Owners of above-ground pools need the floor cleaned without hoses, mains cables or a person steering. We need a cordless robotic pool cleaner that is switched on, dropped in and left alone. It must cross a soft, slippery liner, turn back at walls by itself and vary its path. It must also stay upright, and stop when it is out of the water. The owner then lifts it out by hand, or with a hook on a 30 mm pool pole, and empties it without tools.

We supply a pool-goods brand that sells through large retail chains and reopens its terms each year. Its season is short, so a season's stock is built ahead to one unchanged specification, and returns for leaks or flat batteries must be rare. Machines stand in sun and chlorinated water.

The maker runs a general consumer-goods plant with toolmaking, plastics, metalwork, electronics and assembly. It has regular suppliers of castings, pressings, turned and formed metal, rubber, foam, textiles, motors, cells and fasteners.

| Need | Target or limit |
|---|---|
| Volume | 50,000 a year |
| Pool | flat floor, up to 30 m² |
| Length × width × height | at most 400 × 320 × 290 mm |
| Dry mass | at most 3.8 kg |
| Electrical rating | 7.4 V, 25 W |
| Running time | 1 h |
| Charging | within 8 h from 5 V, 2 A USB |
| Dirt held | at least 2 L |
| Filtering | holds back grains over 200 µm |
| Sealing | IP68 at 2 m; electrical space proof to 0.3 bar |
| Lifted by its grip while flooded | 75 N |
| Hand leaning on the grip | 50 N |
| Clear opening for the pole's hook | at least 40 mm |

The designer's answer:

**1. One pump does the cleaning and the driving**

A suction pump is needed anyway, so the first question is what moves the robot. Driven wheels need gears and more shaft seals. On a slippery liner, with 9 N of weight under water and a friction of about 0.3, they could push with only 2.7 N. The pump's own outflow gives as much. At an estimated 6 m³/h, 1.67 kg/s leaves through about 1,000 mm² at 1.67 m/s, which is 2.8 N. I choose the jet, and all three wheels run free.

The impeller is 54 mm across with three blades, in a 56 mm shroud. It should need 0.036 N m and the shaft seals 0.006, together 0.042 against the motor's rated 0.05 N m. It sits directly on the shaft of a 545 can motor at 3,500 rpm, whose own bearings carry it.

**2. Dirt stays ahead of the impeller**

A bag behind the pump would send grit through the impeller's 1 mm tip gap. Instead, water enters a tray through two floor mouths, passes a 180 µm nylon screen and only then reaches the pump. The mouths are 90 × 18 mm and lie diagonally, so they sweep 180 mm side by side. At an estimated 18 m/min that is 0.18 × 18 × 60 = 194 m² an hour, six times the largest pool. Silicone flaps shut the mouths when the flow stops. Two slanted squeegees stand beside the mouths' lanes and guide dirt in.

**3. Turning back at a wall without a second motor**

A second pump doubles the motor and seals, and a powered nozzle adds a drive. I let the water do it. The jet leaves through a head that turns freely on an 8 mm spindle. Three vanes skewed by 20° push it round: 2.8 N × sin 20° × 53 mm = 0.05 N m, against an estimated 0.02 N m of friction.

The grip is the trigger. It is an arched handle with foam in its legs, and it swings 56° each side of upright. While the robot travels, drag lays the handle back and a pawl on its leg holds the head's low fin. At a wall the handle floats up and frees the head, which turns until its high fin meets a peg on the other leg. The robot sets off the other way, the handle leans over and the second pawl takes over. Every three minutes the controller rests the pump until the handle has risen, so the robot also reverses in open water.

**4. Not retracing the same line**

With fixed wheels the robot would shuttle along one track. The nose wheel therefore stands in a fork with 9 mm of trail, free to steer from straight to 20° on one side. The skewed jet holds it on one stop nose first and on the other tail first. A hand-set selector gives 20, 10 or 0°. With 283.5 mm between axles, 20° is a radius of 283.5 / tan 20° = 0.78 m.

**5. Heavy enough to sink, steady enough to stay upright**

Without ballast, about 2.2 kg would displace about 2.45 L and float. More plastic hardly helps, since it is barely denser than water. Two steel bars of 95 × 40 × 20 mm add 1.19 kg, low in the tray. The tipping case is the jet pointing abeam: 2.8 N × 145 mm = 0.41 N m, against an estimated 0.50 N m of righting moment. The bars lie dry under covers welded all round, because zinc alone would not last in pool water.

**6. One dry core**

Motor, cells and board share one PC-ABS core, so there is one long joint to seal. Potting would rule out a battery change. A 3 mm EPDM cord is squeezed to 2.25 mm, a quarter, by thirteen screws. At 0.3 bar inside, about 16,000 mm² of lid pushes with 480 N, or 37 N a screw, on top of about 50 N from the cord.

- Two greased lip seals guard the shaft.
- Solid pins with O-rings bring in charging current and sense water. The controller must stop the motor when they fall dry; whether a wet film between them delays that has to be tested.
- The switch is a magnet in a slider, read through the wall. Off, it cuts the regulator; how long stored packs keep their charge must still be worked out from their protection board's draw.
- A 2 mm aluminium plate carries the motor's heat to the core's roof, which the inflow cools.
- Four 18650 cells give 5.2 Ah. At 3.1 A that is 1.7 h.
- Leads lie in loops, so they can be plugged with the lid lowered. The four plugs all differ, so none can be swapped.

**7. Emptying by hand, lifting by the handle**

A clip on each side joins top and tray. The flooded lift is 75 N, of which about 60 N hangs on the clips. If one clip takes it all, its hooks see 60 N × 8 mm on a section 60 mm wide and 2.6 mm thick, which is 7 MPa. The hooks sit 5.3 mm inboard of the hinge, so that load pushes the clip open with 7 N. The barb should hold 17 N.

A hand that leans on the handle presses it against stops on the shell's hinge lugs. On the lugs' round alone, 50 N at the crown would give 50 × 117.5 / (2 × 9) = 0.33 kN at each stop, on a patch of about 3 × 3 mm. That is 36 MPa, near the yield of PP, and the stops might dent. So each lug has shoulders that reach further out under the leaning handle. The patch is about 6 × 3 mm, 10.5 mm from the hinge, and takes 50 × 117.5 / (2 × 10.5) = 0.28 kN, or 16 MPa.

**8. Materials and making**

- Shell, tray, head, clips, the surrounds in which they hang, and ballast covers: injection-moulded ASA, for sun and chlorine. Slides form the side holes.
- Core housing and lid: moulded PC-ABS.
- Shroud, fork, selector, slip ring, slider and handle pins: moulded acetal, which runs wet without grease. Chlorine attacks it, so the grade must be proved by a long soak in pool water.
- Handle, wheels and screen frames: moulded PP, which needs a UV-stabilised grade. TPE tyres are moulded over the wheels, and the screen frames over their nylon mesh.
- Impeller: moulded glass-filled PP, parted along the middle of each blade.
- Axles, kingpin and contact pins: cold headed. Clip pins: cut wire.
- Flaps, foam and mesh: die cut. Gasket and port cap: pressed.
- Motor plate: stamped. Ballast: sawn flat bar. Squeegees: extruded.
- Bought: motor, battery pack, shaft seals, O-rings, magnet, connectors and screws.

**9. Assembly and service**

1. Fit seals, sensor pins, light pipe, motor with its plate, and board to the core housing.
2. Fit charging pins, cap, battery and gasket to the lid. Plug the leads, screw the core shut and leak-test it.
3. Fit impeller and slider.
4. Fit surrounds, slip ring, shroud and head to the shell, then the core, then the handle.
5. Weld the ballast into the tray. Fit flaps, drain screen, squeegees, fork, selector and rear wheels.
6. Lay in the filter, lower the top, hook on the clips and press in their pins.

To empty it, the owner opens two clips, lifts off the top and takes out the filter. For a new battery, the core's lid unscrews from below, and the core is leak-tested again.

**10. Check against the brief**

| Target | Verdict |
|---|---|
| 50,000 a year | Processes chosen for it; line rate to be tested |
| 30 m² | Six passes an hour by calculation; real coverage to be tested |
| Size | Met: 348 × 285 × 258 mm, handle upright |
| 3.8 kg | Met: 3.4 kg |
| 7.4 V, 25 W | 7.4 V × 3.1 A = 23 W, but the current is an estimate; to be measured, also with full cells at 8.4 V. Above 25 W the controller must throttle the motor |
| 1 h | Met by calculation: 1.7 h with new cells |
| 8 h charging | 5.2 Ah at 1 A plus taper, about 6 h; to be tested |
| 2 L | About 2.5 L estimated; to be tested by filling |
| 200 µm | Met by the 180 µm mesh, but missed for the part of the flow that bypasses it, through the steering slot over the nose wheel and the openings in the deck. Before release, the steering must be walled off from the pump's side, and the deck needs seals, with flaps that the suction shuts where air must get out. A wet 180 µm mesh there could hold back 4 × 0.072 N/m / 0.18 mm = 1,600 Pa, or 160 mm of water, more than the shell is high. Whether air still escapes fast enough when the robot is dropped in has to be tested |
| IP68, 0.3 bar | To be tested; every core gets the pressure test |
| 75 N lift | Hook stress is low; barb and whole load path to be tested |
| 50 N lean | To be tested; the stops see 16 MPa by calculation, about half the yield of PP |
| 40 mm opening | Met once the run is over and the handle floats upright: inside, its crown is 78 mm above the hinge and the head's top 23.5 mm, which leaves 54 mm. While the robot runs, the handle lies back and leaves under 20 mm, so it misses the 40 mm until then. Whether it must also be hooked in mid-run is a question for the brand, still unanswered; if so, the pump's rests, in which the handle rises, must be made long enough for it |

These weak spots stay open:

- The righting moment exceeds the jet's by only a fifth, and both are estimates. If a tipping test under water fails, the bars must grow; 0.4 kg is left for that.
- The handle rises with an estimated 0.015 N m, so grit in its hinge could delay a turn. If trials with sand show that, it needs more foam or a looser hinge.
- The drain flap's screw heads are the lowest hard points, 5.4 mm above the liner. If they scrape on its creases, they must be recessed.

The model doesn't yet have the changes due before release: it still lacks the wall around the steering and the deck's seals and flaps.

design.py (build123d, millimetres) builds the pieces and their assembly, and ends with product, the parts list, where each made piece names the folder of its shop programs. Its other words: bodies: what moves as one, the first standing still; joins: how the copies of a body hold; joints: a tree, each at 0 in the pose drawn; after: joints that move first; holds_by: the pair that keeps a setting, or hand, or load; stops: copies that meet at the end of a range; followers: pushed along until they touch; rolls: how it runs on the floor; cables: drawn only; order: each copy with the way it comes from, and how far; show: about six seconds of the product at work; comes_out: pulls right out; along: threaded on before the wire is fixed; limbs: a latch, tab or flap that bends as part of its piece; yearly: how many are made in a year; spec: the ratings, loads, sizes and flows of such a product; drives: what moves each axis. Part 1 of 3:

FILE: design.py
"""Cordless jet-driven pool cleaner with a swivel head. The nose points to -x; the pump and the head stand on the z axis."""

import functools
import math

from build123d import *


WALL, SHELL_WALL = 2.5, 3
DRAFT = 1.0
RIB_DRAFT = 0.7

# Thread-forming screws: size -> (pilot hole, clearance hole, boss, head, head height)
TAPPING = {2.2: (1.7, 2.5, 4.6, 4.2, 1.8), 2.9: (2.3, 3.3, 6.0, 5.5, 2.4), 3.5: (2.8, 3.9, 7.0, 6.6, 2.9)}
CLEAR, BOSS = TAPPING[2.9][1:3]

# Body in plan: half length, half width, corner radius at the nose and at the tail
SEAM_Z = 67
SEAM_PLAN = (174, 135, 116, 101)
TOP_Z = 140
TOP_PLAN = (153, 131.5, 104, 88)
NOSE_BULGE = 2
SHOULDER_R = 10
# Deck: x, spine height, spine half width, valley height, crease y, crease height, wing height, edge height
DECK = [(-180, 82, 28, 77, 52, 79, 77, 72), (-150, 95, 29, 87, 54, 91, 91, 84), (-125, 104, 30, 95, 57, 100.5, 102, 95), (-98, 110.5, 33, 103, 62, 108.5, 113, 107),
        (-65, 121, 42, 113.5, 71, 119, 124.5, 120), (-35, 126, 52, 119.5, 85, 124, 131, 127), (0, 127, 58, 121.5, 102, 126, 132, 128),
        (35, 126, 52, 119.5, 85, 124, 130, 126), (65, 122, 42, 114, 71, 119, 125, 120), (98, 113, 34, 104, 62, 109, 116, 111),
        (125, 107, 31, 96, 57, 101, 106, 101), (150, 100, 30, 89, 54, 92, 95, 90), (180, 90, 30, 80, 52, 82, 80, 77)]
VENT_X, VENT_Y, VENT = 139, -40, (8, 2.5)
SENSOR_X, SENSOR_Y, PAD_R, PAD_Z = -124, 12, 9.5, 108.5
LAMP_X, LAMP_Y, LAMP_Z = -96, -13, 110.5
TAB_X, TAB, TAB_Z, SWITCH_TRAVEL = -98, (9, 3.8), 123, 10
COLLAR_R, COLLAR_Z, COLLAR_BORE, COLLAR_FOOT_Z = 54, 128.5, 66, 121.3
SHELL_RIBS = (12, 32, 52, 72)  # angles round each corner

# Side panels: a fixed surround and the clip that hangs in it
PANEL_HALF, PANEL_TOP, PANEL_R, PANEL_Y, PANEL_EDGE_Y, PANEL_WALL = 85, 99, 20, 142.5, 137.5, 2.3
CLIP_HALF, CLIP_KNEE_Z, CLIP_FLARE, CLIP_FLARE_Z, CLIP_FOOT_Z, CLIP_GAP = 70, 54, 82, 37, 24, 0.8
CLIP_TOP, CLIP_SWING = 83.1, 90
CLIP_AXIS_Y, CLIP_AXIS_Z, CLIP_PIN, CLIP_PIN_X, CLIP_PIN_L, CLIP_KNURL, CLIP_EAR_R = 137.6, 80.2, 3, -75, 153, 6, 2.9
PANEL_SCREW_X, PANEL_SCREW_Y, PANEL_SCREW_Z = (-52, 0, 52), 130.2, 89.5
PANEL_TAB_X, PANEL_TAB = (-38, 38), (6, 1.5)
LEDGE_Z, BEAD_Z, BEAD_Y, BEAD_T, RECESS_Y = 37, 35, 131.7, 1.6, 128
HOOK_X, HOOK_T, HOOK_TIP, HOOK_PLAY, RAMP_X, RAMP_T = (26, 56), 2.4, 129.6, 0.5, (28.5, 41.5, 54.5), 1.2
TONGUE_BACK, TONGUE_BEND, BARB, BARB_HALF = 137.2, 5, 1.5, 5

# Tray
FLOOR_Z, TRAY_WALL = 11, 3
FLOOR_TOP = FLOOR_Z + TRAY_WALL
TRAY_INSETS = [(FLOOR_Z, 11), (40, 3.8), (SEAM_Z, 0)]
NOSE_SLOTS_Y, NOSE_SLOT_W, NOSE_SLOT_Z = (51, 77), 3.2, 27
NOTCH_HALF, NOTCH_Z, NOTCH_X, NOTCH_R = 18.5, 52, -122, 2.5
NOTCH_FLARE = 4  # the pocket widens behind the notch by this angle
NICK_Y, NICK_INSET = 38, 7.7
SEAT_Z, SEAT_INSET = 63, 4.6  # the filter lies here
WELL_R = 57.6
MOUTH_X, MOUTH_Y, MOUTH, MOUTH_Z = 83, 45, (18, 90), 26
FLAP, FLAP_T, FLAP_SCREW_X, FLAP_SCREW_Y, STRIP_W, STRIP_T = (34, 100), 1, 16.5, 35, 8, 2.3
STRIP_COLLAR, STRIP_Z = 5.4, 0.85 * FLAP_T
DRAIN_X, DRAIN = 130, (14, 80)
SQUEEGEE_L, SQUEEGEE_ANGLE, SQUEEGEE_ROOT, SQUEEGEE_GRIP, SQUEEGEE_BEVEL = 64, 20, 3.4, 4, 45
BALLAST, BALLAST_X, BALLAST_Y, BALLAST_PLAY, BALLAST_WALL, BALLAST_SPIGOT = (95, 40, 20), 18, 91, 0.6, 2, 1.5
BALLAST_ROOM, BALLAST_PIP, BALLAST_PIP_PITCH = 0.7, 1.6, (80, 28)  # room between spigot and bar; the pips across it
BALLAST_TOP = FLOOR_TOP + BALLAST[2] + BALLAST_ROOM + BALLAST_SPIGOT
SPRUE_Y, SPRUE_D, LID_SPRUE_X = 65, 6, 4

# Wheels: one size serves the nose and both rear corners
WHEEL_D, WHEEL_W, HUB_W, TYRE_T = 46, 16, 19, 2.5
AXLE_Z = WHEEL_D / 2
AXLE_D, AXLE_L, AXLE_HEAD, AXLE_KNURL, AXLE_GRIP = 5, 26, (8, 1.5), 3, 0.05
REAR_X, REAR_Y, FENDER_R, FENDER_SKIRT_Z, FENDER_HEEL_R = 134, 93, 28, 12.5, 9
FENDER_SLOPE, FENDER_RIDGE_R, TREAD_NOTCHES, TREAD_NOTCH = 45, 8, 24, (2.4, 0.8, 2.5)  # notch: wide, deep, long
FENDER_INBOARD = (AXLE_L / 2 - 0.7, AXLE_L / 2)  # from the wheel's middle, at the floor and at the filter's seat

# Steering
STEM_X, TRAIL, STEM_D, STEM_TOP, STEER = -158.5, 9, 9, 58.5, 20
KINGPIN_D, KINGPIN_L, KINGPIN_KNURL = 4, 32, 8
ROOF_Z, TOWER_STEP_Z, TOWER_TOP, TOWER_D = NOTCH_Z + WALL, STEM_TOP + WALL, 79, (15, 9)
SELECTOR_WALL, SELECTOR_Z, SELECTOR_H = 1.6, ROOF_Z + 0.4, 5.5
KINGPIN_Z = TOWER_TOP + SELECTOR_WALL + 0.3
TILLER_R, TILLER_D, FINGER_W, FINGER_STOP_R = 13.5, 5, 4, 19
FINGER_ANGLE = STEER + math.degrees(math.asin((TILLER_D + FINGER_W) / 2 / TILLER_R))
SETTINGS, QUADRANT_R, SPRING_T = (0, -STEER / 2, -STEER), 24.6, 1.4
TOOTH_DEPTH, NOTCHED_WALL = 1.3, 2.8  # of the selector's detent and of the switch's

# Swivel head
HEAD_R, HEAD_Z, HEAD_TOP, HEAD_WALL, HEAD_DRAFT = 69.5, 131.5, 163.5, 2.2, 1.2
CROWN_R, CROWN_X = 750, 20
NOZZLE_X, NOZZLE_HALF = 68, 29.5
JET_HALF, JET_TOP = 26, 156
JET_VANE, JET_VANE_X, JET_VANE_STEP, JET_SKEW = (22, 1.2), 53, 13, 20
HEAD_VENT_R, HEAD_VENT_STEP = 58, 8.5
HEAD_SCREWS = [(x, k * y) for x, y in ((16, 38), (-29, 29)) for k in (1, -1)]
HEAD_FLOOR_Z, HEAD_POST_Z = HEAD_Z + WALL, 146
NECK_D, NECK_BORE, NECK_Z = 62, 57, 120.8
SPINDLE_D, SPINDLE_Z, SPINDLE_FLOAT, PIVOT_HUB, PIVOT_WASHER = 8, 117.7, 0.3, 12.5, (4.3, 12, 1)
FIN_TIP = 91
HIGH_FIN_Z, FIN_T = 151.4, (4.2, 3.2)  # thickness at root and tip
KEEL_X, KEEL_ANGLE = 16, 40

# Handle: x across, y from the hinge to the crown, z through the band
HINGE_Z, HANDLE_TILT = 140, 56
HANDLE_OUTER = (127, 75, 34, 117.5)  # half width, corner radius, straight leg, crown
HANDLE_INNER = (94, 36, 34, 78)
HANDLE_T, HANDLE_WALL = 10, 2
CROWN_BAYS, CROWN_RIM, CROWN_RIB = 8, 2.6, 1.4
FLOAT_T = HANDLE_T - 2 * HANDLE_WALL
LUG_Y, LUG_R, LUG_STEP, LUG_STOP = (103, 119), 11.5, 3.6, 14.3  # the last: how far the stops reach to each side of the hinge
KNUCKLE_R, HINGE_PIN, HINGE_TAIL, HINGE_HEAD = 7, 6.5, 5, (8, 2)
HINGE_SEAT = HANDLE_OUTER[0] - 4.5
HANDLE_GROOVES = [(LUG_Y[1] + 2.4, HANDLE_OUTER[0] - 2.3, 7.5), (HANDLE_INNER[0] + 2.3, LUG_Y[0] - 2.7, 11.2), (LUG_Y[0] - 1, LUG_Y[1] + 1, 13.6)]  # from x, to x, from y
PAWL_R, PAWL_D, PAWL_W, PAWL_TIP = 11.3, 4.4, 9, 85.5
STOP_PEG_H = 6.7  # along the leg
COVER_START, COVER_END, COVER_PAD_END = 17.5, 74, 38
COVER_SCREWS = [(111.5, 32), (82, 83)]  # the second goes in from the back

# Sealed core, pump and electrics
CORE_R, ARM_X, ARM_HALF, CORE_WALL = 62, -135, 29, 3
LID_Z, JOINT_Z, CORE_TOP, ARM_TOP, ARM_STEP_X, CUP_R = 70, 75.25, 88, 94, -33, 57
GASKET_D, GASKET_INSET = 3, 1.25
CORE_SCREW_OFFSET, CORE_SCREW_STEP, ARM_SCREW_X, CORE_BOSS_TOP, EAR_W = 4.5, 41, (-88, -121), 87, 10
# The lid's screws, 33 to 44 apart along the gasket; x points away from the wall
CORE_SCREWS = [*(Rotation(0, 0, CORE_SCREW_STEP * (k - 3.5)) * Location((CORE_R + CORE_SCREW_OFFSET, 0, 0)) for k in range(8)),
               *(Location((x, k * (ARM_HALF + CORE_SCREW_OFFSET), 0), (0, 0, k * 90)) for x in ARM_SCREW_X for k in (1, -1)), Location((ARM_X - CORE_SCREW_OFFSET, 0, 0), (0, 0, 180))]
CORE_POSTS, CORE_POST_Z = [(i * 55, k * 55) for i in (1, -1) for k in (1, -1)], 100
MOTOR_D, MOTOR_L, MOTOR_Z, MOTOR_BOSS, MOTOR_HOLES = 36, 50, 83, 13, 25  # 545 can motor
SHAFT_D, SHAFT_FLAT, FLAT_Z, SHAFT_TOP = 3.175, 1.15, 101, 112.5
PLATE_X, PLATE_R, PLATE_T, PLATE_SCREWS = (-33, 19), 56, CORE_TOP - CORE_WALL - MOTOR_Z, [(x, k * 38) for x in (-21, 9) for k in (1, -1)]
SEAL_D, SEAL_T, SEAL_GRIP = 9.5, 3.2, 0.25
SEAL_Z = (CORE_TOP + 1.5, CORE_TOP + 1.5 + SEAL_T)
# At 3500 rpm the impeller moves 6 cubic metres an hour against 0.04 bar, which gives a jet of 2.8 N; it takes 0.036 N m, and the two seals 0.006
IMPELLER_D, IMPELLER_Z, IMPELLER_H, BLADES, BLADE_SWEEP, BLADE_RISE, BLADE_T, IMPELLER_HUB = 54, 99.5, 13, 3, 45, 3.6, 2.2, 15
BLADE_FOIL, BLADE_TIP = (0.25, 0.62, 0.9, 1, 0.8, 0.25), 0.7  # shares of the thickness: from trailing to leading edge, and at the tip
IMPELLER_NUT_Z = 107
SHROUD_BORE, SHROUD_FOOT_Z, SHROUD_Z, SHROUD_SCREW_R = 56, 98, 114, 46
BATTERY, BATTERY_X, CRADLE_H, CRADLE_WALL = (19, 74, 68), 33, 36, 2.2  # four 18650 cells side by side
BATTERY_PAD, SCREEN_HALF, SCREEN_TOP = (16, 64, 4), 22, 80
BOARD, BOARD_R, BOARD_X, BOARD_Z, BOARD_T = (76, 46), 2, -76, 88, 1.6
BOARD_HOLES = [(x, k * 18.5) for x in (-33, 18) for k in (1, -1)]
INNER_SCREWS = [*((x, y, MOTOR_Z + PLATE_T) for x, y in PLATE_SCREWS), *((BOARD_X + x, y, BOARD_Z) for x, y in BOARD_HOLES)]  # where their bosses begin
INNER_PILOT = 8.7
SOCKET_X, VH_PITCH, XH_PITCH = 32, 3.96, 2.5
SOCKETS = {"battery": -9.5, "motor": 2.5, "charge": 11.2, "sensor": 18.9}  # y on the board
PORT_X, PORT, PORT_Z, PORT_PIN_Y, PORT_KEY = -33, (11, 24), 22, 5, 1.5
CAP_T, CAP_DEPTH, CAP_WALL, CAP_RIB, CAP_TAB_X, STRAP_Y, STRAP_WASHER = 1.5, 7, 1.5, 0.3, 19, 33, (3.2, 9, 0.8)
STRAP_Z = FLOOR_Z - 0.9 * CAP_T
PIN_D, PIN_COLLAR, RING_GROOVE, PIN_SOCKET = 4, (7, 1.5), (5.6, 0.75), 1.4  # the collar is a hexagon
SENSOR_TAIL, CHARGE_TAIL, NUT_H = 9, 11.5, 2.4  # a charging pin's terminal is clamped between two nuts, clear of the plastic
SLIDER_X, SLIDER_HALF, SLIDER_H, DETENT_X, DETENT_Y, DETENT_ARM = (-8, 14), 5, 4.5, 28, 3.2, 1.4
GUIDE_Y = SLIDER_HALF + 0.2
MAGNET, MAGNET_X, MAGNET_Z, REED_OFFSET = (6, 3), 6, 0.2, 5  # the reed switch lies in 5.8 mT when the slider is on, in 0.7 mT when it is off
MESH_T, FRAME_T, FRAME_BAR, FILTER_TOP, FILTER_PLAY = 0.5, 3, 6, LID_Z, (0.15, 0.4)  # play under the shell's ribs, and under the core


def lean(height, angle=DRAFT):
    """How far a drafted face moves over that height."""
    return abs(height) * math.tan(math.radians(angle))


def ring_of(radius, count, start=0):
    return [(radius * math.cos(math.radians(start + k * 360 / count)), radius * math.sin(math.radians(start + k * 360 / count))) for k in range(count)]


def peg(x, y, z0, z1, d, angle=RIB_DRAFT):
    """A round post or hole, d across at z0, that narrows toward z1 by its draft (and widens if that is negative)."""
    base = Plane((x, y, z0), x_dir=(1, 0, 0), z_dir=(0, 0, z1 - z0))
    if not angle:
        return Solid.make_cylinder(d / 2, abs(z1 - z0), base)
    return Solid.make_cone(d / 2, d / 2 - lean(z1 - z0, angle), abs(z1 - z0), base)


def pilot_hole(x, y, mouth, end, size=2.9):
    """For a thread-forming screw; it has its nominal size half way down."""
    return peg(x, y, mouth, end, TAPPING[size][0] + lean(end - mouth, RIB_DRAFT))


def rod(start, end, d):
    way = Vector(end) - Vector(start)
    return Solid.make_cylinder(d / 2, way.length, Plane(start, z_dir=way))


def brick(x0, x1, y0, y1, z0, z1):
    return Solid.make_box(abs(x1 - x0), abs(y1 - y0), abs(z1 - z0), Plane((min(x0, x1), min(y0, y1), min(z0, z1))))


def pad_outline(x0, x1, y0, y1, z, r=0, inset=0):
    length, width = abs(x1 - x0) - 2 * inset, abs(y1 - y0) - 2 * inset
    with BuildSketch(Plane(((x0 + x1) / 2, (y0 + y1) / 2, z))) as outline:
        RectangleRounded(length, width, max(r - inset, 0.2)) if r else Rectangle(length, width)
    return outline.sketch


def drafted(outline, z0, z1, inset=0, angle=DRAFT):
    """outline(z, inset) at z0, drawn in by its draft toward z1."""
    return Solid.make_loft([outline(z0, inset).face().outer_wire(), outline(z1, inset + lean(z1 - z0, angle)).face().outer_wire()], ruled=True)


def pad(x0, x1, y0, y1, z0, z1, r=0, angle=RIB_DRAFT):
    """A rib, pad or pocket with these sides at z0, drafted toward z1."""
    return drafted(lambda z, inset: pad_outline(x0, x1, y0, y1, z, r, inset), z0, z1, 0, angle)


def hexagon(x, y, z0, z1, across):
    """Its flats face along y."""
    with BuildSketch(Plane((x, y, z0))) as outline:
        RegularPolygon(across / 2, 6, major_radius=False)
    return Solid.extrude(outline.sketch.face(), (0, 0, z1 - z0))


def bow(r0, r1, start, end, z0, z1, angle=RIB_DRAFT):
    """A rib that curves round the z axis between two radii and two angles, drafted toward z1."""
    spread = lean(z1 - z0, angle)
    side = Face(Wire.make_polygon([(r0, 0, z0), (r1, 0, z0), (r1 - spread, 0, z1), (r0 + spread, 0, z1)]))
    return Solid.revolve(side, end - start, Axis.Z).rotate(Axis.Z, start)


def tooth(x, y, z0, z1):
    """A right-angled tooth with its point at x, y, toward +y, or the notch for it."""
    depth = TOOTH_DEPTH + 1
    with BuildPart() as wedge:
        with BuildSketch(Plane((x, y, z0))) as outline:
            Polygon((0, 0), (-depth, -depth), (depth, -depth), align=None)
            fillet(outline.vertices().sort_by(Axis.Y)[-1], 0.3)
        extrude(amount=z1 - z0)
    return wedge.part


def both_sides(shape, about=Plane.XZ):
    return [shape, shape.mirror(about)]


def both_ends(*shapes):
    """The shapes, and the same turned half round the pump's axis."""
    return [*shapes, *(shape.rotate(Axis.Z, 180) for shape in shapes)]


def arch_joint(half, r, straight, top):
    """A three-centre arch: where its corner arc meets its crown, and the crown's radius."""
    a, rise = half - r, top - straight - r
    drop = (a * a - rise * rise) / (2 * rise)
    crown = r + math.hypot(a, drop)
    return (a * crown / (crown - r), straight - drop + drop * crown / (crown - r)), crown


def plan(z, inset=0, size=SEAM_PLAN):
    """The body's outline: flat sides, wide corners, and a gently bowed nose and tail."""
    length, width, nose_r, tail_r = (v - inset for v in size)
    with BuildSketch(Plane.XY.offset(z)) as outline:
        with BuildLine():
            for k, r, other in ((1, tail_r, nose_r), (-1, nose_r, tail_r)):
                flat = length - r - NOSE_BULGE
                (y, x), crown_r = arch_joint(width, r, flat, length)
                Line((-k * (length - other - NOSE_BULGE), k * width), (k * flat, k * width))
                RadiusArc((k * flat, k * width), (k * x, k * y), r)
                RadiusArc((k * x, k * y), (k * x, -k * y), crown_r)
                RadiusArc((k * x, -k * y), (k * flat, -k * width), r)
        make_face()
    return outline.sketch


def round_corners(end, angle, shape):
    """A shape drawn along x, with its origin on the seam, set at that angle into both corners of the nose (end -1) or the tail (1)."""
    length, width, r = *SEAM_PLAN[:2], SEAM_PLAN[2 if end < 0 else 3]
    return both_sides(shape.translate((r, 0, 0)).rotate(Axis.Z, angle if end > 0 else 180 - angle).translate((end * (length - r - NOSE_BULGE), width - r, 0)))


# ---- Shell and side panels

def deck_section(x, spine, half, valley, crease, step, wing, edge, drop):
    """The space above the deck at x: a raised spine, a valley on each side of it, and a crease up to each wing."""
    side = [(half - 9, spine), (half, spine - 0.5), (half + 10, valley + 1), (crease - 8, valley), (crease - 2, valley), (crease + 5, step),
            (crease + 11, step + (wing - step) * 0.35), (crease / 2 + 70, wing), (132, wing - 1), (150, edge)]
    poles = [(x, y, z - drop) for y, z in [*((-y, z) for y, z in side[::-1]), (0, spine + 0.5), *side]]
    spans = len(poles) - 3
    curve = Edge.make_bspline(poles, [0] * 3 + list(range(spans + 1)) + [spans] * 3, 3)
    corners = [poles[-1], (x, 150, TOP_Z + 20), (x, -150, TOP_Z + 20), poles[0]]
    return Wire([curve, *(Edge.make_line(a, b) for a, b in zip(corners, corners[1:]))])


def shell_plan(z, inset=0):
    return plan(z, inset, [a + (b - a) * (z - SEAM_Z) / (TOP_Z - SEAM_Z) for a, b in zip(SEAM_PLAN, TOP_PLAN)])


@functools.cache
def shell_body(wall=0.0):
    """The shell's outer form, or with a wall the room inside it."""
    with BuildPart() as body:
        loft([shell_plan(z, wall) for z in (SEAM_Z, TOP_Z)], ruled=True)
        add(Solid.make_loft([deck_section(*row, wall * 1.08) for row in DECK]), mode=Mode.SUBTRACT)
        fillet(body.faces().sort_by(Axis.Z)[-1].edges(), SHOULDER_R - wall)
    return body.part.solid()


def handle_lug(inset=0.0):
    """The hollow lug that the handle's fork straddles, on the +y side; low ramps blend it into the wing."""
    r, foot, flank, knee = LUG_R - inset, 112 - inset, 16, HINGE_Z - 6 - inset
    across, up = r * math.cos(math.radians(flank)), r * math.sin(math.radians(flank))
    side = [(across, HINGE_Z + up), (across + lean(HINGE_Z + up - knee, flank), knee), (50 - inset, 118 - inset), (51 - inset, foot)]
    y0, y1 = LUG_Y[0] + inset, LUG_Y[1] - (inset + LUG_STEP if inset else 0)
    with BuildPart() as lug:
        with BuildSketch(Plane.XZ.offset(-y0 + 1)) as profile:
            with BuildLine():
                Polyline(*side, *((-x, z) for x, z in side[::-1]))
                RadiusArc((-across, HINGE_Z + up), (across, HINGE_Z + up), r)
            make_face()
            fillet(profile.vertices().filter_by_position(Axis.Y, knee - 0.1, knee + 0.1), 9 + inset)
        extrude(amount=-(y1 - y0 + 2))
        if not inset:  # shoulders under the leaning handle, which double the patch on which its tongue bears; the step trims their tops
            add(pad(-LUG_STOP, LUG_STOP, y1 - LUG_STEP + 0.2, y1 + 0.5, HINGE_Z - 10, HINGE_Z + 5))
        spread = lean(HINGE_Z - foot - 4, RIB_DRAFT)
        add(pad(-60, 60, y0 - spread, y1 + spread, foot - 1, HINGE_Z + LUG_R + 1), mode=Mode.INTERSECT)
    return lug.part.solid()


def handle_swing():
    """The step in the lug's outer edge in which the handle's tongue swings; its two shoulders are the stops."""
    tilt = math.radians(HANDLE_TILT)
    heel = [(u * math.sin(tilt) + HANDLE_T / 2 * math.cos(tilt), HINGE_Z + u * math.cos(tilt) - HANDLE_T / 2 * math.sin(tilt)) for u in (3, 22)]
    with BuildPart() as step:
        with BuildSketch(Plane.XZ.offset(LUG_STEP - LUG_Y[1])):
            Polygon(*heel, (0, HINGE_Z + 30), *((-x, z) for x, z in heel[::-1]), align=None)
            with Locations((0, HINGE_Z)):
                Circle(KNUCKLE_R, mode=Mode.SUBTRACT)
        extrude(amount=-LUG_STEP - 2)
    return step.part


def sensor_pad(inset=0.0):
    """The raised field round a water sensor, which runs out into the slope of the deck."""
    r = PAD_R - inset
    field = pad(SENSOR_X - r, SENSOR_X + 24 - 4 * inset, SENSOR_Y - r, SENSOR_Y + r, PAD_Z - inset, 98 - inset, r - 0.5, -3)
    return field if inset else field.fillet(1.2, field.faces().sort_by(Axis.Z)[-1].edges())


@functools.cache
def shell_outside():
    with BuildPart() as outside:
        add(shell_body())
        add([peg(0, 0, COLLAR_Z, 116, 2 * COLLAR_R, -8), *both_sides(handle_lug()), *both_sides(sensor_pad())])
        add(both_sides(handle_swing()), mode=Mode.SUBTRACT)
    return outside.part.solid()


@functools.cache
def shell_room():
    """The room inside the shell, less all that stands in it.."""
    roof = COLLAR_Z - SHELL_WALL
    with BuildPart() as room:
        add(shell_body(SHELL_WALL))
        add([peg(0, 0, roof, 112, 2 * (COLLAR_R - SHELL_WALL), -8), *both_sides(handle_lug(2.1)), *both_sides(sensor_pad(SHELL_WALL))])
        # Ribs that hold the filter down, seats for the surrounds' screws, rails over the slider, posts for the core
        rib = drafted(lambda z, inset: pad_outline(-8.5 - (z - FILTER_TOP) / 3, 3, -0.6, 0.6, z, 0, inset), FILTER_TOP + FILTER_PLAY[0], 120, 0, -RIB_DRAFT)
        ribs = [copy for end in (-1, 1) for angle in SHELL_RIBS for copy in round_corners(end, angle, rib)]
        ribs += both_ends(*(pad(x - 0.55, x + 0.55, 127, 138, FILTER_TOP + FILTER_PLAY[0], 132, angle=-RIB_DRAFT) for x in (-26, 26)))
        seats = both_ends(*(pad(x - 4, x + 4, PANEL_SCREW_Y + lean(6, RIB_DRAFT), 138, PANEL_SCREW_Z - 6, 132, angle=-RIB_DRAFT) for x in PANEL_SCREW_X))
        rails = both_sides(pad(TAB_X + SLIDER_X[0] - SWITCH_TRAVEL, TAB_X + SLIDER_X[1], 2.7, 4, ARM_TOP + SLIDER_H + 0.5, 120, angle=-RIB_DRAFT))
        posts = [peg(x, y, CORE_POST_Z, 125, TAPPING[3.5][2], -RIB_DRAFT) - pilot_hole(x, y, CORE_POST_Z, CORE_POST_Z + 18, 3.5) for x, y in CORE_POSTS]
        bosses = [peg(x, y, SHROUD_Z, roof + 1, BOSS, -RIB_DRAFT) - pilot_hole(x, y, SHROUD_Z, roof) for x, y in ring_of(SHROUD_SCREW_R, 3)]
        add(ribs + seats + rails + posts + bosses, mode=Mode.SUBTRACT)
        # The slip ring's seat, and a skirt down to the shroud
        with BuildSketch(Plane.XZ):
            Polygon((0, COLLAR_FOOT_Z), (35, COLLAR_FOOT_Z), (35.1, roof + 1), (0, roof + 1), align=None)
            Polygon((38.2, SHROUD_Z), (39.7, SHROUD_Z), (39.9, roof + 1), (38, roof + 1), align=None)
        revolve(axis=Axis.Z, mode=Mode.SUBTRACT)
    return room.part.solid()


def deck_openings():
    """Pump outlet, switch slot, lamp, sensor pins and air vents."""
    return [peg(0, 0, COLLAR_Z + 1, COLLAR_FOOT_Z - 0.5, COLLAR_BORE + 0.1, 0.5), pad(TAB_X - SWITCH_TRAVEL - TAB[0] / 2 - 0.4, TAB_X + TAB[0] / 2 + 0.4, -2.35, 2.35, 102, 120, 1, -RIB_DRAFT),
            peg(LAMP_X, LAMP_Y, 104, 120, 7.6, -DRAFT), *both_sides(peg(SENSOR_X, SENSOR_Y, 104, 112, PIN_D + 0.5, 0)),
            *both_sides(pad(VENT_X - VENT[0] / 2, VENT_X + VENT[0] / 2, VENT_Y - VENT[1] / 2, VENT_Y + VENT[1] / 2, 86, 110, 0.8, -RIB_DRAFT), Plane.YZ)]


def side_holes():
    """For the handle's pin and the surround's tabs and screws, on the +y side."""
    long, high = PANEL_TAB[0] / 2 + 0.4, PANEL_TAB[1] / 2 + 0.08
    return [rod((0, LUG_Y[0] - 1, HINGE_Z), (0, SEAM_PLAN[1] + 5, HINGE_Z), HINGE_PIN + 0.3),
            *(brick(x - long, x + long, PANEL_SCREW_Y - 1, SEAM_PLAN[1] + 5, PANEL_SCREW_Z - high, PANEL_SCREW_Z + high) for x in PANEL_TAB_X),
            *(rod((x, PANEL_SCREW_Y - 1, PANEL_SCREW_Z), (x, SEAM_PLAN[1] + 5, PANEL_SCREW_Z), CLEAR) for x in PANEL_SCREW_X)]


def hollowed(outside, room):
    """The wall between two bodies that stand on the same plane, open there."""
    (outer_foot, *outer), (inner_foot, *inner) = (body.faces().sort_by(Axis.Z) for body in (outside, room))
    return Solid(Shell([*outer, *inner, Face(outer_foot.outer_wire(), [inner_foot.outer_wire()])])).fix()


def make_shell():
    with BuildPart() as shell:
        add(hollowed(shell_outside(), shell_room()))
        add([*deck_openings(), *both_ends(*side_holes())], mode=Mode.SUBTRACT)
    return shell.part


@functools.cache
def panel_body(wall=0.0):
    """The form that surround and clip share, on the +y side: a low pillow with bevelled ends and top."""
    steps = [(126 - wall, -0.3), (PANEL_EDGE_Y - wall * 0.6, 0), (PANEL_Y - wall, 9.5 - wall * 0.75)]
    outlines = []
    for y, inset in steps:
        inset += wall
        with BuildSketch(Plane.XZ.offset(-y)) as outline:
            with Locations((0, (PANEL_TOP - 40) / 2)):
                RectangleRounded(2 * (PANEL_HALF - inset), PANEL_TOP + 40 - 2 * inset, PANEL_R - inset)
        outlines.append(outline.sketch)
    with BuildPart() as body:
        loft(outlines, ruled=True)
        fillet(body.faces().sort_by(Axis.Y)[-1].edges(), 10 - wall)
    return body.part.solid()


def clip_outline(top, gap=0.0):
    side = [(CLIP_FLARE - 2 + 9 * gap, CLIP_FOOT_Z - 90 * gap), (CLIP_FLARE + 9 * gap, CLIP_FLARE_Z - 9 * gap), (CLIP_HALF + gap, CLIP_KNEE_Z + gap / 2), (CLIP_HALF + gap, top)]
    with BuildSketch(Plane.XZ.offset(-125)) as outline:
        Polygon(*side, *((-x, z) for x, z in side[::-1]), align=None)
        fillet(outline.vertices().filter_by_position(Axis.Y, CLIP_FOOT_Z - 1, CLIP_KNEE_Z + 1), 5)
    return outline.sketch


def along_hinge(x0, x1, d):
    return rod((x0, CLIP_AXIS_Y, CLIP_AXIS_Z), (x1, CLIP_AXIS_Y, CLIP_AXIS_Z), d)


def hinge_bores(end):
    """The seat of the pin's knurl in the surround, and the wider way to it.."""
    way = peg(-CLIP_AXIS_Z, CLIP_AXIS_Y, CLIP_PIN_X + CLIP_PIN_L - 1, end, CLIP_PIN + 0.25, -RIB_DRAFT).rotate(Axis.Y, 90)
    return [along_hinge(CLIP_HALF, end, CLIP_PIN - 0.02), way]


def hinge_eye(x0, x1):
    """A round-ended lug for the clip's hinge pin, which stands on the back of the panel.."""
    web = pad(x0, x1, CLIP_AXIS_Z - CLIP_EAR_R, CLIP_AXIS_Z + CLIP_EAR_R, -CLIP_AXIS_Y, -PANEL_Y, angle=-RIB_DRAFT).rotate(Axis.X, 90)
    return (web + along_hinge(x0, x1, 2 * CLIP_EAR_R)) & panel_body(PANEL_WALL / 2)


def surround_back(inset=0.0):
    """What the surround lies on: the shell, and below the seam the tray's rim with room to spare."""
    steps = [(CLIP_FLARE_Z - 10, -3), (CLIP_FLARE_Z + 1, -3), (CLIP_FLARE_Z + 10, -0.5), (SEAM_Z - 2, -0.5), (SEAM_Z, 0)]
    return Solid.make_loft([outline.face().outer_wire() for outline in (*(plan(z, flare + inset) for z, flare in steps), shell_plan(TOP_Z, inset))], ruled=True)


@functools.cache
def make_far_surround():
    stop_z = CLIP_AXIS_Z + PANEL_Y - CLIP_AXIS_Y  # the open clip lies flat against the top of its opening
    edge, seat = CLIP_HALF + CLIP_GAP + 0.1, CLIP_PIN / 2 + 0.05
    with BuildPart() as surround:
        add(panel_body())
        add(panel_body(PANEL_WALL), mode=Mode.SUBTRACT)
        # Screw bosses; the hinge pin is pressed through an eye at the tail's end and lies in a fork at the nose's
        add([hinge_eye(edge, PANEL_HALF), hinge_eye(CLIP_PIN_X - 1.8, -edge),
             *(peg(x, PANEL_SCREW_Z, -132, -PANEL_Y, BOSS, -RIB_DRAFT).rotate(Axis.X, 90) & panel_body(PANEL_WALL / 2) for x in PANEL_SCREW_X)])
        fork = pad(CLIP_PIN_X, 0, CLIP_AXIS_Z - seat, CLIP_AXIS_Z + seat, -CLIP_AXIS_Y - seat, -130, angle=-DRAFT)
        add([*hinge_bores(PANEL_HALF + 1), *(cut.rotate(Axis.X, 90) for cut in (fork, *(pilot_hole(x, PANEL_SCREW_Z, -132, 2.2 - PANEL_Y) for x in PANEL_SCREW_X)))], mode=Mode.SUBTRACT)
        extrude(clip_outline(stop_z, CLIP_GAP), amount=-20, mode=Mode.SUBTRACT)
        add(brick(-100, 100, 120, 150, -50, CLIP_FLARE_Z - 1), mode=Mode.SUBTRACT)
        add(surround_back(), mode=Mode.SUBTRACT)
        # Two tabs enter the shell and set the hinge's height
        long, high = PANEL_TAB[0] / 2, PANEL_TAB[1] / 2
        add([pad(x - long, x + long, PANEL_SCREW_Z - high, PANEL_SCREW_Z + high, -132, -PANEL_Y, angle=-RIB_DRAFT).rotate(Axis.X, 90) & panel_body(PANEL_WALL / 2) for x in PANEL_TAB_X])
    return surround.part


def make_near_surround():
    with BuildPart() as surround:
        add(make_far_surround().mirror(Plane.XZ))
    return surround.part


def clip_feature(x0, x1, *side):
    """What stands on the clip's back between x0 and x1: side is its outline in y and z; its flanks are drafted."""
    with BuildPart() as feature:
        with BuildSketch(Plane.YZ.offset(x0 - 1)):
            Polygon(*side, align=None)
        extrude(amount=x1 - x0 + 2)
        add(pad(x0, x1, 0, PANEL_TOP, -RECESS_Y, -PANEL_Y, angle=-RIB_DRAFT).rotate(Axis.X, 90), mode=Mode.INTERSECT)
    return feature.part


def make_clip():
    roll, root, rim = PANEL_Y - CLIP_AXIS_Y, PANEL_Y - PANEL_WALL + 0.5, SEAM_PLAN[1] + 0.35
    top, under, tip = BEAD_Z - HOOK_PLAY, BEAD_Z - HOOK_PLAY - HOOK_T, RECESS_Y + 0.6
    with BuildPart() as clip:
        add(panel_body())
        add(panel_body(PANEL_WALL), mode=Mode.SUBTRACT)
        extrude(clip_outline(CLIP_TOP), amount=-20, mode=Mode.INTERSECT)
        # The top edge is rolled about the hinge
        with BuildSketch(Plane.YZ):
            with Locations((CLIP_AXIS_Y + 5, CLIP_AXIS_Z + 5)):
                Rectangle(10, 10)
            with Locations((CLIP_AXIS_Y, CLIP_AXIS_Z)):
                Circle(roll, mode=Mode.SUBTRACT)
        extrude(amount=CLIP_HALF + 1, both=True, mode=Mode.SUBTRACT)
        add(both_sides(hinge_eye(CLIP_HALF - 7, CLIP_HALF - 0.1), Plane.YZ))
        add(both_sides(along_hinge(CLIP_HALF - 8, CLIP_HALF, CLIP_PIN + 0.2), Plane.YZ), mode=Mode.SUBTRACT)
        # Two stiff hooks carry the tray. The ramps under them swing the hanging clip out over the tray's rim; their ribs stop it at the shell
        hook = [(root, under - 0.1), (root, top + 0.1), (HOOK_TIP + 1.4, top), (HOOK_TIP, top - 0.6), (HOOK_TIP, top - 1.1), (HOOK_TIP + 1.4, under)]
        ramp = [(root, CLIP_FOOT_Z + 0.2), (root, SEAM_Z + 9), (rim, SEAM_Z + 4), (rim, top - 0.3), (HOOK_TIP + 0.2, top - 1.2), (root - 1.5, CLIP_FOOT_Z + 0.25)]
        add([clip_feature(*HOOK_X, *hook), *(clip_feature(k * x - RAMP_T / 2, k * x + RAMP_T / 2, *ramp) for x in RAMP_X for k in (1, -1))])
        # One hook runs on as a tongue, clear of the panel; it lies against the tray's bead, and its barb keeps the clip shut with 17 N
        add(clip_feature(-HOOK_X[1], BARB_HALF + 1, *hook) - brick(-HOOK_X[0], HOOK_X[0], TONGUE_BACK, PANEL_Y, CLIP_FOOT_Z, SEAM_Z))
        add([clip_feature(-BARB_HALF, BARB_HALF, (BEAD_Y + BEAD_T + 1.5, top - 0.5), (BEAD_Y + BEAD_T + 0.3, BEAD_Z), (BEAD_Y, BEAD_Z), (BEAD_Y - 1, BEAD_Z + BARB), (BEAD_Y - 1.3, BEAD_Z + BARB),
                          (tip, BEAD_Z), (tip, top + 0.1), (HOOK_TIP + 0.6, under + 1), (BEAD_Y, under + 1)),
             clip_feature(-RAMP_X[0], BARB_HALF + 3, (root, under - 1), (root, CLIP_AXIS_Z), (root - 0.6, CLIP_AXIS_Z), (root - 1.1, under - 1))])
    return clip.part


def make_clip_pin():
    """Its last few millimetres are knurled, and grip the surround.."""
    with BuildPart() as pin:
        add(rod((0, 0, 0), (CLIP_PIN_L, 0, 0), CLIP_PIN))
        chamfer(pin.edges().filter_by(GeomType.CIRCLE), 0.4)
    return pin.part


# ---- Tray, flaps, filter and wheels

@functools.cache
def tray_body(wall=0.0):
    """The tray's bowl with a nearly upright pad behind each clip and a recess under it for the hooks, or with a wall the room inside it."""
    with BuildPart() as body:
        loft([plan(z, inset + wall) for z, inset in TRAY_INSETS])
        if wall:
            split(bisect_by=Plane.XY.offset(FLOOR_Z + wall))
        fillet(body.faces().sort_by(Axis.Z)[0].edges(), 4.5 - wall)
        half = CLIP_FLARE + 1.5 - wall
        add(drafted(plan, SEAT_Z - 1, LEDGE_Z + wall, 1.2 + wall, 0.7) & pad(-half, half, -150, 150, SEAT_Z, LEDGE_Z - 1, angle=2))
        half = HOOK_X[1] + 4 + wall
        add(both_sides(pad(-half, half, RECESS_Y - wall, 150, CLIP_FOOT_Z - 4, LEDGE_Z + wall)), mode=Mode.SUBTRACT)
    return body.part.solid()


def wheel_arch(r, inboard, outboard, foot=FENDER_SKIRT_Z, spread=0.3):
    """A body over the +y rear wheel, which slopes up to a round ridge. inboard, outboard: how far its sides stand from the wheel's middle at the floor and at the filter's seat."""
    outlines = []
    for y, radius in ((REAR_Y - 15, r + spread), (REAR_Y + 15, r)):
        x, z = ring_of(radius, 1, 90 - FENDER_SLOPE)[0]
        with BuildSketch(Plane((REAR_X, y, AXLE_Z), x_dir=(1, 0, 0), z_dir=(0, -1, 0))) as outline:
            with BuildLine():
                Polyline((radius, 0), (radius + 0.3, foot - AXLE_Z), (-radius - 0.3, foot - AXLE_Z), (-radius, 0))
                RadiusArc((-radius, 0), (-x, z), radius)
                Polyline((-x, z), (0, radius / math.cos(math.radians(FENDER_SLOPE))), (x, z))
                RadiusArc((x, z), (radius, 0), radius)
            make_face()
            fillet(outline.vertices().sort_by(Axis.Y)[-1], FENDER_RIDGE_R + radius - FENDER_R)
        outlines.append(outline.sketch)
    with BuildPart() as body:
        loft(outlines, ruled=True)
        with BuildSketch(Plane.YZ.offset(REAR_X)):
            Polygon((REAR_Y - inboard[0], 0), (REAR_Y + outboard[0], 0), (REAR_Y + outboard[1], SEAT_Z), (REAR_Y - inboard[1], SEAT_Z), align=None)
        extrude(amount=r + 5, both=True, mode=Mode.INTERSECT)
    return body.part.solid()


def fender():
    with BuildPart() as body:
        add(wheel_arch(FENDER_R, FENDER_INBOARD, (AXLE_L / 2, AXLE_L / 2)))
        fillet(body.faces().sort_by(Axis.Z)[0].edges().sort_by(Axis.X)[-1], FENDER_HEEL_R)
        fillet(body.faces().sort_by(Axis.Y)[-1].edges().filter_by(lambda edge: edge.center().Z > AXLE_Z), 2.2)
    return body.part


def wheel_pocket(grow=0.0):
    sides = (HUB_W / 2 + 0.8 + grow, HUB_W / 2 + 0.1 + grow)
    return wheel_arch(FENDER_R - WALL + grow, sides, sides, FLOOR_Z - 3, 0)


def tower_plan(z, inset=0.0):
    """The nose wheel's pocket in plan, open toward the nose."""
    back, flare = NOTCH_X - inset, math.tan(math.radians(NOTCH_FLARE))
    side = [(x, NOTCH_HALF - inset + (x + SEAM_PLAN[0] - 6) * flare) for x in (-200, back)]
    with BuildSketch(Plane.XY.offset(z)) as outline:
        Polygon(*((x, -y) for x, y in side), *side[::-1], align=None)
        fillet(outline.vertices().group_by(Axis.X)[-1], 8 - inset)
    return outline.sketch


def wheel_tower(z0, z1, inset=0.0, angle=RIB_DRAFT):
    return drafted(tower_plan, z0, z1, inset, angle)


def nose_slots(grow=0.0):
    """The grooves up the lower edge of the nose, or with grow the posts that back them."""
    width, r = SEAM_PLAN[1:3]
    half = NOSE_SLOT_W / 2 + grow
    groove = pad(-12.5 - grow, 5, -half, half, FLOOR_Z - 1 + 2 * bool(grow), NOSE_SLOT_Z + grow, angle=DRAFT)
    return [slot for y in NOSE_SLOTS_Y for slot in round_corners(-1, math.degrees(math.asin((y - width + r) / (r - 8))), groove)]


def ballast_pocket(z0, z1, grow=0.0, angle=RIB_DRAFT):
    """The room round a ballast plate that lies about the z axis."""
    x, y = (size / 2 + BALLAST_PLAY + grow for size in BALLAST[:2])
    return pad(-x, x, -y, y, z0, z1, 1 + max(grow, 0), angle)


def squeegee_place():
    """The blade lies outside the rear mouth's lane, and slants in to that mouth's outer end.."""
    return Location((MOUTH_X - MOUTH[0] / 2 - 4, -MOUTH_Y - MOUTH[1] / 2 - 2, FLOOR_Z), (0, 0, SQUEEGEE_ANGLE - 90)) * Location((0, -SQUEEGEE_L / 2, 0))


def selector_tooth(angle, radius, z0, z1):
    return tooth(0, radius, z0, z1).rotate(Axis.Z, angle - 90)


def steering_seat():
    """About the kingpin, on the roof of the nose wheel's pocket: the tower, the notched quadrant and the selector's end stop.."""
    top, stop = SELECTOR_Z + SELECTOR_H, FINGER_ANGLE + math.degrees(math.asin(FINGER_W / FINGER_STOP_R))
    quadrant = bow(QUADRANT_R, QUADRANT_R + NOTCHED_WALL, -STEER - 8, 8, NOTCH_Z + 1, top, 0.5).cut(*(selector_tooth(angle, QUADRANT_R + TOOTH_DEPTH, ROOF_Z, top + 1) for angle in SETTINGS))
    return [peg(0, 0, NOTCH_Z + 1, TOWER_STEP_Z, TOWER_D[0]), peg(0, 0, TOWER_STEP_Z - 1, TOWER_TOP, TOWER_D[1]), quadrant,
            peg(*ring_of(FINGER_STOP_R, 1, stop)[0], SELECTOR_Z, NOTCH_Z + 1, FINGER_W, -RIB_DRAFT), peg(*ring_of(FINGER_STOP_R, 1, stop)[0], SELECTOR_Z, top, FINGER_W)]


def steering_holes():
    """Room for the fork's stem, the kingpin's bearing, and the tiller's slot, whose one end is the stop for straight ahead.."""
    half, end, low, high = TILLER_D / 2 + 0.6, STEER + 3, NOTCH_Z - 1, ROOF_Z + 0.01
    ends = [peg(*ring_of(TILLER_R, 1, angle)[0], low, high, 2 * half, 0) for angle in (math.degrees(0.58 / TILLER_R), end)]
    return [peg(0, 0, low, STEM_TOP, STEM_D + 1.6), peg(0, 0, low, TOWER_TOP + 1, KINGPIN_D + 0.2, 0), *ends, bow(TILLER_R - half, TILLER_R + half, math.degrees(0.58 / TILLER_R), end, low, high, 0)]


def make_tray():
    mouth_x, mouth_y = MOUTH[0] / 2, MOUTH[1] / 2
    flap_x = MOUTH_X + FLAP_SCREW_X
    with BuildPart() as tray:
        add(tray_body())
        # The room inside goes round the three wheels and the backing of the nose's grooves; the filter lies in a rebate of the rim
        sides = (AXLE_L / 2 + 0.8, AXLE_L / 2 + 0.1)
        humps = both_sides(wheel_arch(FENDER_R + 0.5, sides, sides, FLOOR_Z, 0))
        room = tray_body(TRAY_WALL) & drafted(plan, SEAT_Z + 1, FLOOR_Z, SEAT_INSET)
        add(room.cut(*humps, wheel_tower(FLOOR_Z + 1, SEAT_Z + 1, -WALL - 0.1), *nose_slots(2)), mode=Mode.SUBTRACT)
        loft([plan(SEAT_Z, 2.1), plan(SEAM_Z + 1, 1.8)], ruled=True, mode=Mode.SUBTRACT)
        add(both_sides(fender()))
        notch = wheel_tower(FLOOR_Z - 1, NOTCH_Z)
        nick = pad(-200, NOTCH_X, -NICK_Y, NICK_Y, NOSE_SLOT_Z - 8, NOSE_SLOT_Z) - drafted(plan, NOSE_SLOT_Z + 1, NOSE_SLOT_Z - 9, NICK_INSET)
        add([*both_sides(wheel_pocket()), notch.fillet(NOTCH_R, notch.faces().sort_by(Axis.Z)[-1].edges()), nick, *nose_slots()], mode=Mode.SUBTRACT)
        add(wheel_tower(ROOF_Z, SEAT_Z + 1, 0.6, -RIB_DRAFT) & drafted(plan, SEAT_Z + 1, NOTCH_Z, 3.6, 7), mode=Mode.SUBTRACT)

        # Well for the core; steering; pockets for the ballast; two suction mouths with the ledges of their flaps
        add([peg(0, 0, FLOOR_Z + 1, SEAT_Z, 2 * WELL_R + 7.5, DRAFT + 0.1), *(shape.translate((STEM_X, 0, 0)) for shape in steering_seat()),
             *both_sides((ballast_pocket(BALLAST_TOP, FLOOR_Z + 1, BALLAST_WALL, -RIB_DRAFT) - ballast_pocket(BALLAST_TOP + 1, FLOOR_Z)).translate((BALLAST_X, BALLAST_Y, 0))),
             *both_ends(pad(MOUTH_X - mouth_x - 2.2, MOUTH_X + mouth_x + 2.2, -MOUTH_Y - mouth_y - 2.2, -MOUTH_Y + mouth_y + 2.2, FLOOR_Z + 1, MOUTH_Z, 4),
                        pad(flap_x - 1, flap_x + 1, -MOUTH_Y - FLAP_SCREW_Y, -MOUTH_Y + FLAP_SCREW_Y, FLOOR_Z + 1, MOUTH_Z),
                        *(peg(flap_x, -MOUTH_Y + k * FLAP_SCREW_Y, MOUTH_Z, FLOOR_Z + 1, BOSS, -RIB_DRAFT) for k in (1, -1)))])
        # Sockets that squeeze the squeegees' roots by a seventh, the beads over which the clips snap, and the stub of the sprue
        half, slot = SQUEEGEE_L / 2 + SQUEEGEE_GRIP * math.tan(math.radians(SQUEEGEE_BEVEL)) / 2, 0.43 * SQUEEGEE_ROOT
        socket = pad(-slot - 2, slot + 2, -half - 2, half + 2, 1, -SQUEEGEE_GRIP, 1.5) - pad(-slot, slot, -half, half, -SQUEEGEE_GRIP - 1, 0)
        bead = brick(-HOOK_X[1] - 2, HOOK_X[1] + 2, BEAD_Y, BEAD_Y + BEAD_T, BEAD_Z, LEDGE_Z + 1)
        bead = bead.chamfer(0.5, None, [bead.edges().filter_by(Axis.X).group_by(Axis.Z)[0].sort_by(Axis.Y)[-1]])
        add([*both_ends(socket.moved(squeegee_place()), bead), peg(0, SPRUE_Y, FLOOR_Z + 1, FLOOR_Z - SQUEEGEE_GRIP, SPRUE_D, 2)])

        holes = [peg(0, 0, SEAT_Z + 1, FLOOR_Z - 1, 2 * WELL_R, DRAFT + 0.1), *(shape.translate((STEM_X, 0, 0)) for shape in steering_holes()),
                 *both_ends(pad(MOUTH_X - mouth_x, MOUTH_X + mouth_x, -MOUTH_Y - mouth_y, -MOUTH_Y + mouth_y, FLOOR_Z - 0.5, MOUTH_Z + 1, 2),
                            *(pilot_hole(flap_x, -MOUTH_Y + k * FLAP_SCREW_Y, MOUTH_Z, FLOOR_TOP) for k in (1, -1))),
                 pad(DRAIN_X - DRAIN[0] / 2, DRAIN_X + DRAIN[0] / 2, -DRAIN[1] / 2, DRAIN[1] / 2, FLOOR_Z - 1, FLOOR_TOP + 1, 3, 0),
                 *both_sides(peg(DRAIN_X - FLAP_SCREW_X, FLAP_SCREW_Y, FLOOR_Z - 1, FLOOR_TOP + 1, CLEAR, 0)),
                 *both_sides(rod((REAR_X, REAR_Y - AXLE_L / 2 - 1, AXLE_Z), (REAR_X, REAR_Y + AXLE_L / 2 + 1, AXLE_Z), AXLE_D - AXLE_GRIP))]
        add(holes, mode=Mode.SUBTRACT)
    return tray.part


def make_flap():
    """Shuts a suction mouth or the drain. The origin is the middle of the opening."""
    with BuildPart() as flap:
        with BuildSketch():
            with Locations((FLAP_SCREW_X + STRIP_W / 2 + 2 - FLAP[0] / 2, 0)):
                RectangleRounded(*FLAP, 3)
            with Locations(*((FLAP_SCREW_X, k * FLAP_SCREW_Y) for k in (1, -1))):
                Circle(STRIP_COLLAR / 2 + 0.05, mode=Mode.SUBTRACT)
        extrude(amount=FLAP_T)
    return flap.part

def make_flap_strip():
    """Its two collars take the screws' force and set the flap's squeeze.."""
    with BuildPart() as strip:
        with BuildSketch():
            RectangleRounded(STRIP_W, FLAP[1] - 4, 3)
        extrude(amount=STRIP_T, taper=2)
        chamfer(strip.faces().sort_by(Axis.Z)[-1].edges(), 0.5)
        add(both_sides(peg(0, FLAP_SCREW_Y, 0, -STRIP_Z, STRIP_COLLAR)))
        with Locations(*((0, k * FLAP_SCREW_Y, STRIP_T) for k in (1, -1))):
            Hole(CLEAR / 2)
    return strip.part


def make_drain_mesh():
    with BuildPart() as mesh:
        with BuildSketch():
            RectangleRounded(DRAIN[0] + 6, DRAIN[1] + 6, 4)
        extrude(amount=MESH_T)
    return mesh.part


def make_drain_frame():
    with BuildPart() as frame:
        with BuildSketch():
            with Locations((-5, 0)):
                RectangleRounded(DRAIN[0] + 22, DRAIN[1] + 12, 5)
        extrude(amount=FRAME_T, taper=2)
        with BuildSketch():
            with GridLocations(0, DRAIN[1] / 3 + 1, 1, 3):
                RectangleRounded(DRAIN[0], DRAIN[1] / 3 - 2, 2)
        extrude(amount=FRAME_T, mode=Mode.SUBTRACT)
        add(both_sides(peg(-FLAP_SCREW_X, FLAP_SCREW_Y, 1, 8, BOSS + 0.3, DRAFT)))
        add([make_drain_mesh(), *both_sides(pilot_hole(-FLAP_SCREW_X, FLAP_SCREW_Y, 8, 0))], mode=Mode.SUBTRACT)
    return frame.part


# The root with its lead-in, which is pressed into the socket, and the thin blade
SQUEEGEE_SIDE = [(1, 0), (SQUEEGEE_ROOT / 2, -1), (SQUEEGEE_ROOT / 2, -SQUEEGEE_GRIP), (0.6, -SQUEEGEE_GRIP - 0.8), (0.4, 1 - FLOOR_Z)]
SQUEEGEE_SECTION = [(k * x, z) for k in (1, -1) for x, z in SQUEEGEE_SIDE[::k]]


def make_squeegee():
    """Its ends are cut on the slant, to ride over creases of the liner.."""
    slant = FLOOR_Z * math.tan(math.radians(SQUEEGEE_BEVEL))
    with BuildPart() as blade:
        with BuildSketch(Plane.XZ):
            Polygon(*SQUEEGEE_SECTION[::-1], align=None)
        extrude(amount=SQUEEGEE_L, both=True)
        with BuildSketch(Plane.YZ):
            Polygon((-SQUEEGEE_L / 2 + slant, -FLOOR_Z), (SQUEEGEE_L / 2 - slant, -FLOOR_Z), (SQUEEGEE_L / 2 + slant, FLOOR_Z), (-SQUEEGEE_L / 2 - slant, FLOOR_Z), align=None)
        extrude(amount=SQUEEGEE_ROOT, both=True, mode=Mode.INTERSECT)
    return blade.part


def make_ballast():
    """Flat bar, sealed in its pocket. With two the robot weighs 9 N in water and rights itself with 0.5 N m, against the 0.41 of the jet when that points abeam.."""
    with BuildPart() as plate:
        Box(*BALLAST, align=(Align.CENTER, Align.CENTER, Align.MIN))
    return plate.part


def make_ballast_cover():
    """Welded all round by ultrasound, so that no water reaches the steel."""
    with BuildPart() as cover:
        add([ballast_pocket(0, BALLAST_WALL, BALLAST_WALL), ballast_pocket(1, -BALLAST_SPIGOT, -0.15) - ballast_pocket(-BALLAST_SPIGOT - 1, 2, -1.6)])
        # Four pips hold the plate down; on a thick bar they melt back as the rim is welded
        with GridLocations(*BALLAST_PIP_PITCH, 2, 2):
            add(peg(0, 0, 0, -BALLAST_SPIGOT - BALLAST_ROOM, BALLAST_PIP, 10))
    return cover.part


def make_filter_mesh():
    """Nylon cloth of 180 micron. The origin lies on the filter's seat.."""
    with BuildPart() as mesh:
        extrude(plan(0, 6.5), amount=MESH_T, dir=(0, 0, 1))
        add([wheel_tower(-1, 2, -3.5, 0), peg(0, 0, -1, 2, 2 * WELL_R + 9, 0)], mode=Mode.SUBTRACT)
    return mesh.part


def make_filter_frame():
    height = FILTER_TOP - SEAT_Z
    with BuildPart() as frame:
        with BuildSketch():
            add(plan(0, 2.35))
            add(plan(0, 11), mode=Mode.SUBTRACT)
            Circle(WELL_R + 9)
            with GridLocations(84, 0, 2, 1):
                Rectangle(FRAME_BAR, 2 * SEAM_PLAN[1] - 10)
            with Locations((20, 0)):
                Rectangle(2 * SEAM_PLAN[0] - 50, FRAME_BAR)
            add(tower_plan(0, -7))
            add(plan(0, 2.35), mode=Mode.INTERSECT)
        extrude(amount=FRAME_T)
        # Outer lip, which locates the shell, and inner lip, which the suction draws against the core
        crest = shell_plan(FILTER_TOP, SHELL_WALL + 0.35).face().outer_wire().translate((0, 0, -SEAT_Z))
        add(Solid.make_loft([plan(1, SHELL_WALL + 0.25).face().outer_wire(), crest], ruled=True) - drafted(plan, height + 1, 0, SHELL_WALL + 3.1))
        add(peg(0, 0, 1, height - FILTER_PLAY[1], 2 * WELL_R + 5))
        add([peg(0, 0, height + 1, -1, 2 * WELL_R + 0.6), wheel_tower(-1, height + 1, 0.3, -DRAFT), make_filter_mesh()], mode=Mode.SUBTRACT)
    return frame.part


def make_wheel():
    """The hub, along z; its rim is crowned, which keys the tyre."""
    rim, half, bore = WHEEL_D / 2 - TYRE_T, WHEEL_W / 2, AXLE_D / 2 + 0.12
    with BuildPart() as wheel:
        with BuildSketch(Plane.XZ):
            side = [(bore + 0.09, HUB_W / 2 - 0.4), (bore + 0.5, HUB_W / 2), (4.6, HUB_W / 2), (4.8, 2), (5.6, 1.2), (rim - 3, 1.2), (rim - 2.2, 2), (rim - 2, half), (rim - 0.3, half)]
            Polygon(*((r, -z) for r, z in side), (rim, 0), *side[::-1], (bore, 0), align=None)
        revolve(axis=Axis.Z)
    return wheel.part


def make_tyre():
    rim, half, r = WHEEL_D / 2 - TYRE_T, WHEEL_W / 2, WHEEL_D / 2
    with BuildPart() as tyre:
        with BuildSketch(Plane.XZ) as section:
            with BuildLine():
                Polyline((r - 0.7, half), (rim - 0.3, half), (rim, 0), (rim - 0.3, -half), (r - 0.7, -half))
                ThreePointArc((r - 0.7, -half), (r, 0), (r - 0.7, half))
            make_face()
            fillet(section.vertices().group_by(Axis.X)[-1], 1.2)
        revolve(axis=Axis.Z)
        wide, deep, long = TREAD_NOTCH
        notch = pad(r - 0.5 - deep, r + 1, -wide / 2, wide / 2, half + 1, half - long, angle=2)
        add([copy.rotate(Axis.Z, k * 360 / TREAD_NOTCHES) for copy in both_sides(notch, Plane.XY) for k in range(TREAD_NOTCHES)], mode=Mode.SUBTRACT)
    return tyre.part


def pin_profile(d, length):
    """A headed pin, as radii and heights from its tip round to the middle of its head."""
    r, (head, height) = d / 2, AXLE_HEAD
    return [(0, -length), (r - 0.5, -length), (r, 0.8 - length), (r, 0), (head / 2, 0), (head / 2, height - 0.4), (head / 2 - 0.4, height), (0, height)]


def headed_pin(d, length):
    with BuildPart() as pin:
        with BuildSketch(Plane.XZ):
            Polygon(*pin_profile(d, length), align=None)
        revolve(axis=Axis.Z)
    return pin.part


def make_axle():
    """The knurl under its head grips the plastic.."""
    return headed_pin(AXLE_D, AXLE_L)


def make_kingpin():
    """The knurl at its tip grips the fork."""
    return headed_pin(KINGPIN_D, KINGPIN_L)


def make_fork():
    """The nose wheel's fork."""
    crown, inner, outer = WHEEL_D + 1.2, HUB_W / 2 + 0.5, AXLE_L / 2
    with BuildPart() as fork:
        with BuildSketch(Plane.XZ):
            with BuildLine():
                Polyline((TRAIL + 6, AXLE_Z), (TILLER_R + 4, crown + 3), (-6, crown + 3), (TRAIL - 6, AXLE_Z))
                ThreePointArc((TRAIL - 6, AXLE_Z), (TRAIL, AXLE_Z - 6), (TRAIL + 6, AXLE_Z))
            make_face()
        extrude(amount=outer + 1, both=True)
        add(pad(-20, 20, 0.07 - outer, outer - 0.07, AXLE_Z - 7, crown + 4, angle=-RIB_DRAFT), mode=Mode.INTERSECT)
        add(pad(-20, 20, -inner - 0.1, inner + 0.1, AXLE_Z - 7, crown), mode=Mode.SUBTRACT)
        # The stem with its small thrust face, and the tiller
        add([peg(0, 0, crown + 2, STEM_TOP - 0.6, STEM_D), peg(0, 0, crown + 2, STEM_TOP, KINGPIN_D + 2.4), peg(TILLER_R, 0, crown + 2, SELECTOR_Z + SELECTOR_H - 1, TILLER_D + 0.1, 0.5)])
        add([peg(0, 0, STEM_TOP + 1, crown - 1, KINGPIN_D - AXLE_GRIP, 0), peg(0, 0, STEM_TOP, STEM_TOP - 0.3, KINGPIN_D + 0.4, 40),
             rod((TRAIL, -outer - 2, AXLE_Z), (TRAIL, outer + 2, AXLE_Z), AXLE_D - AXLE_GRIP)], mode=Mode.SUBTRACT)
    return fork.part


def make_selector():
    """A knob over the steering tower. Its finger lets the tiller swing by 20, 10 or 0 degrees."""
    top, step, (wide, slim) = SELECTOR_Z + SELECTOR_H, TOWER_STEP_Z + 0.4, (d + 0.35 for d in TOWER_D)
    outer = QUADRANT_R - 0.4
    with BuildPart() as selector:
        add([peg(0, 0, SELECTOR_Z, step + SELECTOR_WALL, wide + 2 * SELECTOR_WALL), peg(0, 0, step, TOWER_TOP + SELECTOR_WALL, slim + 2 * SELECTOR_WALL),
             *both_sides(pad(-0.8, 0.8, 0, wide / 2 + SELECTOR_WALL - 0.3, step, TOWER_TOP - 2)),
             pad(wide / 2, outer - 0.1, -FINGER_W / 2, FINGER_W / 2, SELECTOR_Z, top, 1).rotate(Axis.Z, FINGER_ANGLE),
             bow(outer - SPRING_T, outer, -7, FINGER_ANGLE, SELECTOR_Z, top - 0.5), selector_tooth(SETTINGS[0], QUADRANT_R + TOOTH_DEPTH, SELECTOR_Z, top - 1)])
        add([peg(0, 0, SELECTOR_Z - 1, step, wide), peg(0, 0, step - 1, TOWER_TOP, slim), peg(0, 0, step, TOWER_TOP + 3, KINGPIN_D + 0.4, 0)], mode=Mode.SUBTRACT)
    return selector.part
